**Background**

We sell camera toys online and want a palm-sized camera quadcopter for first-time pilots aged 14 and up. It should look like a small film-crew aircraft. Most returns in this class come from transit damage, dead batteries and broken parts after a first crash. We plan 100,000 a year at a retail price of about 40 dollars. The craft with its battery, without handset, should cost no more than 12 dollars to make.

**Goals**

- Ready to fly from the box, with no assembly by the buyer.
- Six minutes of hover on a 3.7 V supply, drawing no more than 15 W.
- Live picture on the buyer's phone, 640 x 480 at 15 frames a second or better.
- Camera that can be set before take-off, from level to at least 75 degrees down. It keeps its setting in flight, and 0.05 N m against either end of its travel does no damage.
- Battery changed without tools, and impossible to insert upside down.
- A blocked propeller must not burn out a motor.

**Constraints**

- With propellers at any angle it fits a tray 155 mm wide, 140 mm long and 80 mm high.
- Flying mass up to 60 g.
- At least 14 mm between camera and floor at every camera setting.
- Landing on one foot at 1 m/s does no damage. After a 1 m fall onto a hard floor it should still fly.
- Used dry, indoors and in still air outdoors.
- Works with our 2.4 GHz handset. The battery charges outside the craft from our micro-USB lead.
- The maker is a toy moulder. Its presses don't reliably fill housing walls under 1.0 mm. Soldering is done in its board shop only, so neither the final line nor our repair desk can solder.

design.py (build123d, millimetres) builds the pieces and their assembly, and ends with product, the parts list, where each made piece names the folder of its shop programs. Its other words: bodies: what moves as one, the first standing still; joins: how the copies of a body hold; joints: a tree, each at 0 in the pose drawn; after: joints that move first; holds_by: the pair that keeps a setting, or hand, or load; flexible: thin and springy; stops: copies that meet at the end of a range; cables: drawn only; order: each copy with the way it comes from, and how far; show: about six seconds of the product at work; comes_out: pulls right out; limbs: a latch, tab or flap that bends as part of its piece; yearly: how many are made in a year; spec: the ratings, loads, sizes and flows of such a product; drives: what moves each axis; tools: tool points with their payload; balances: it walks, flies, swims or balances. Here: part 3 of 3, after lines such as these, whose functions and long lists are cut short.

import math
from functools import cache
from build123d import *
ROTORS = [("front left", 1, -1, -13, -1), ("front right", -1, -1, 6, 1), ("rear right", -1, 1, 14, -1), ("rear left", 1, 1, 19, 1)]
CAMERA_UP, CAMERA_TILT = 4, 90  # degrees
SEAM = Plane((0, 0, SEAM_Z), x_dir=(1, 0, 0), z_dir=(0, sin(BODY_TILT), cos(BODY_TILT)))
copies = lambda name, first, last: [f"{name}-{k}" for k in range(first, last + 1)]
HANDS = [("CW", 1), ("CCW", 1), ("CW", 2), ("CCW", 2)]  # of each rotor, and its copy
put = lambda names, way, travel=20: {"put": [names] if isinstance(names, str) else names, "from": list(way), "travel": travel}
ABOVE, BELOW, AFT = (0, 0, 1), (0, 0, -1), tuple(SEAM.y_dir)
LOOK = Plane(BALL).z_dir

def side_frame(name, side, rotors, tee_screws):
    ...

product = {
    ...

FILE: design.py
    "order": [
        {"put": ["Lower shell-1"]},
        {"group": "ball", "steps": [{"put": ["Ball front-1"]}, put("Camera module-1", -LOOK), put("Ball back-1", -LOOK), put(copies("Screw", 5, 6), -LOOK),
                                    put("Lens disc-1", LOOK), put("Lens film-1", LOOK)]},
        {"group": "camera", "steps": [{"put": ["Bracket left-1"]}, put("@ball", (-1, 0, 0), 30), put("Friction ring-1", (-1, 0, 0)),
                                      put("Bracket right-1", (-1, 0, 0)), put("Screw-7", (-1, 0, 0))]},
        put("@camera", BELOW, 30), put(copies("Screw", 8, 9), ABOVE),
        # The sleeve is shrunk on the video board's antenna and goes in with it
        # Both flexes are plugged in from above once the board lies on its ledges
        put(["Ground camera-1", "Antenna sleeve-1"], ABOVE, 30), put("Video board-1", ABOVE, 30),
        {"group": "flight board", "steps": [{"put": ["Flight board-1"]}, put(["Tact switch-1", "Tact switch plunger-1"], ABOVE),
                                            put(copies("Motor socket", 1, 4) + ["Video socket-1", "Barometer-1"], ABOVE),
                                            put("Barometer collar-1", ABOVE), put("Barometer foam-1", ABOVE)]},
        # The connector goes up into its slots while the board still hangs loose on its short leads
        {"group": "deck", "steps": [{"put": ["Deck-1"]}, put("Battery connector-1", -SEAM.z_dir), put("@flight board", ABOVE),
                                    put(copies("Short screw", 5, 6), ABOVE)]},
        put("@deck", ABOVE), put(copies("Short screw", 1, 4), ABOVE),
        # Each motor's plug is first passed through the loose side tube, its wire hole and the arm tube
        side_frame("left", 1, (0, 3), copies("Frame screw", 5, 7)), put("@left frame", ABOVE, 70),
        side_frame("right", -1, (1, 2), copies("Frame screw", 8, 10)), put("@right frame", ABOVE, 70),
        put(copies("Motor plug", 1, 4) + ["Video plug-1"], ABOVE),
        {"group": "canopy", "steps": [{"put": ["Upper shell-1"]}, {"put": ["Nose grille-1"], "path": [[0, 4, 0], [0, 0, -25]]}, put("Tail lens-1", BELOW),
                                      put("Power button-1", BELOW, 30)]},
        put("@canopy", ABOVE, 30), put(copies("Screw", 1, 4) + copies("Arm screw", 1, 2), BELOW),
        put([f"Propeller {hand}-{n}" for hand, n in HANDS], ABOVE, 10),
        {"group": "cell", "steps": [{"put": ["Cell-1"]}, put("Cell insulator-1", -SEAM.y_dir)]},
        {"group": "pack floor", "steps": [{"put": ["Pack base-1"]}, put("Pack liner-1", SEAM.z_dir)]},
        {"group": "pack", "steps": [{"put": ["Pack case-1"]}, put("@cell", -SEAM.z_dir), put("Protection module-1", -SEAM.z_dir),
                                    put("@pack floor", -SEAM.z_dir)]},
        put("@pack", AFT, 50),
    ],
    "show": [
        {"move": {"camera tilt": 30}, "seconds": 0.8},
        {"light": True, "seconds": 0.3},
        {"move": {f"{name} rotor": 720 for name, *_ in ROTORS}, "seconds": 1.3},
        {"move": {"camera tilt": CAMERA_TILT, **{f"{name} rotor": 2880 for name, *_ in ROTORS}}, "seconds": 1.8, "steady": True},
        {"move": {"camera tilt": 0, **{f"{name} rotor": 5040 for name, *_ in ROTORS}}, "seconds": 1.8, "steady": True},
    ],
    "spec": {"grams": 58, "volts": 3.7, "watts": 15, "run_hours": 0.1, "loads": [{"joint": "camera tilt", "newton_metres": 0.05}]},
}
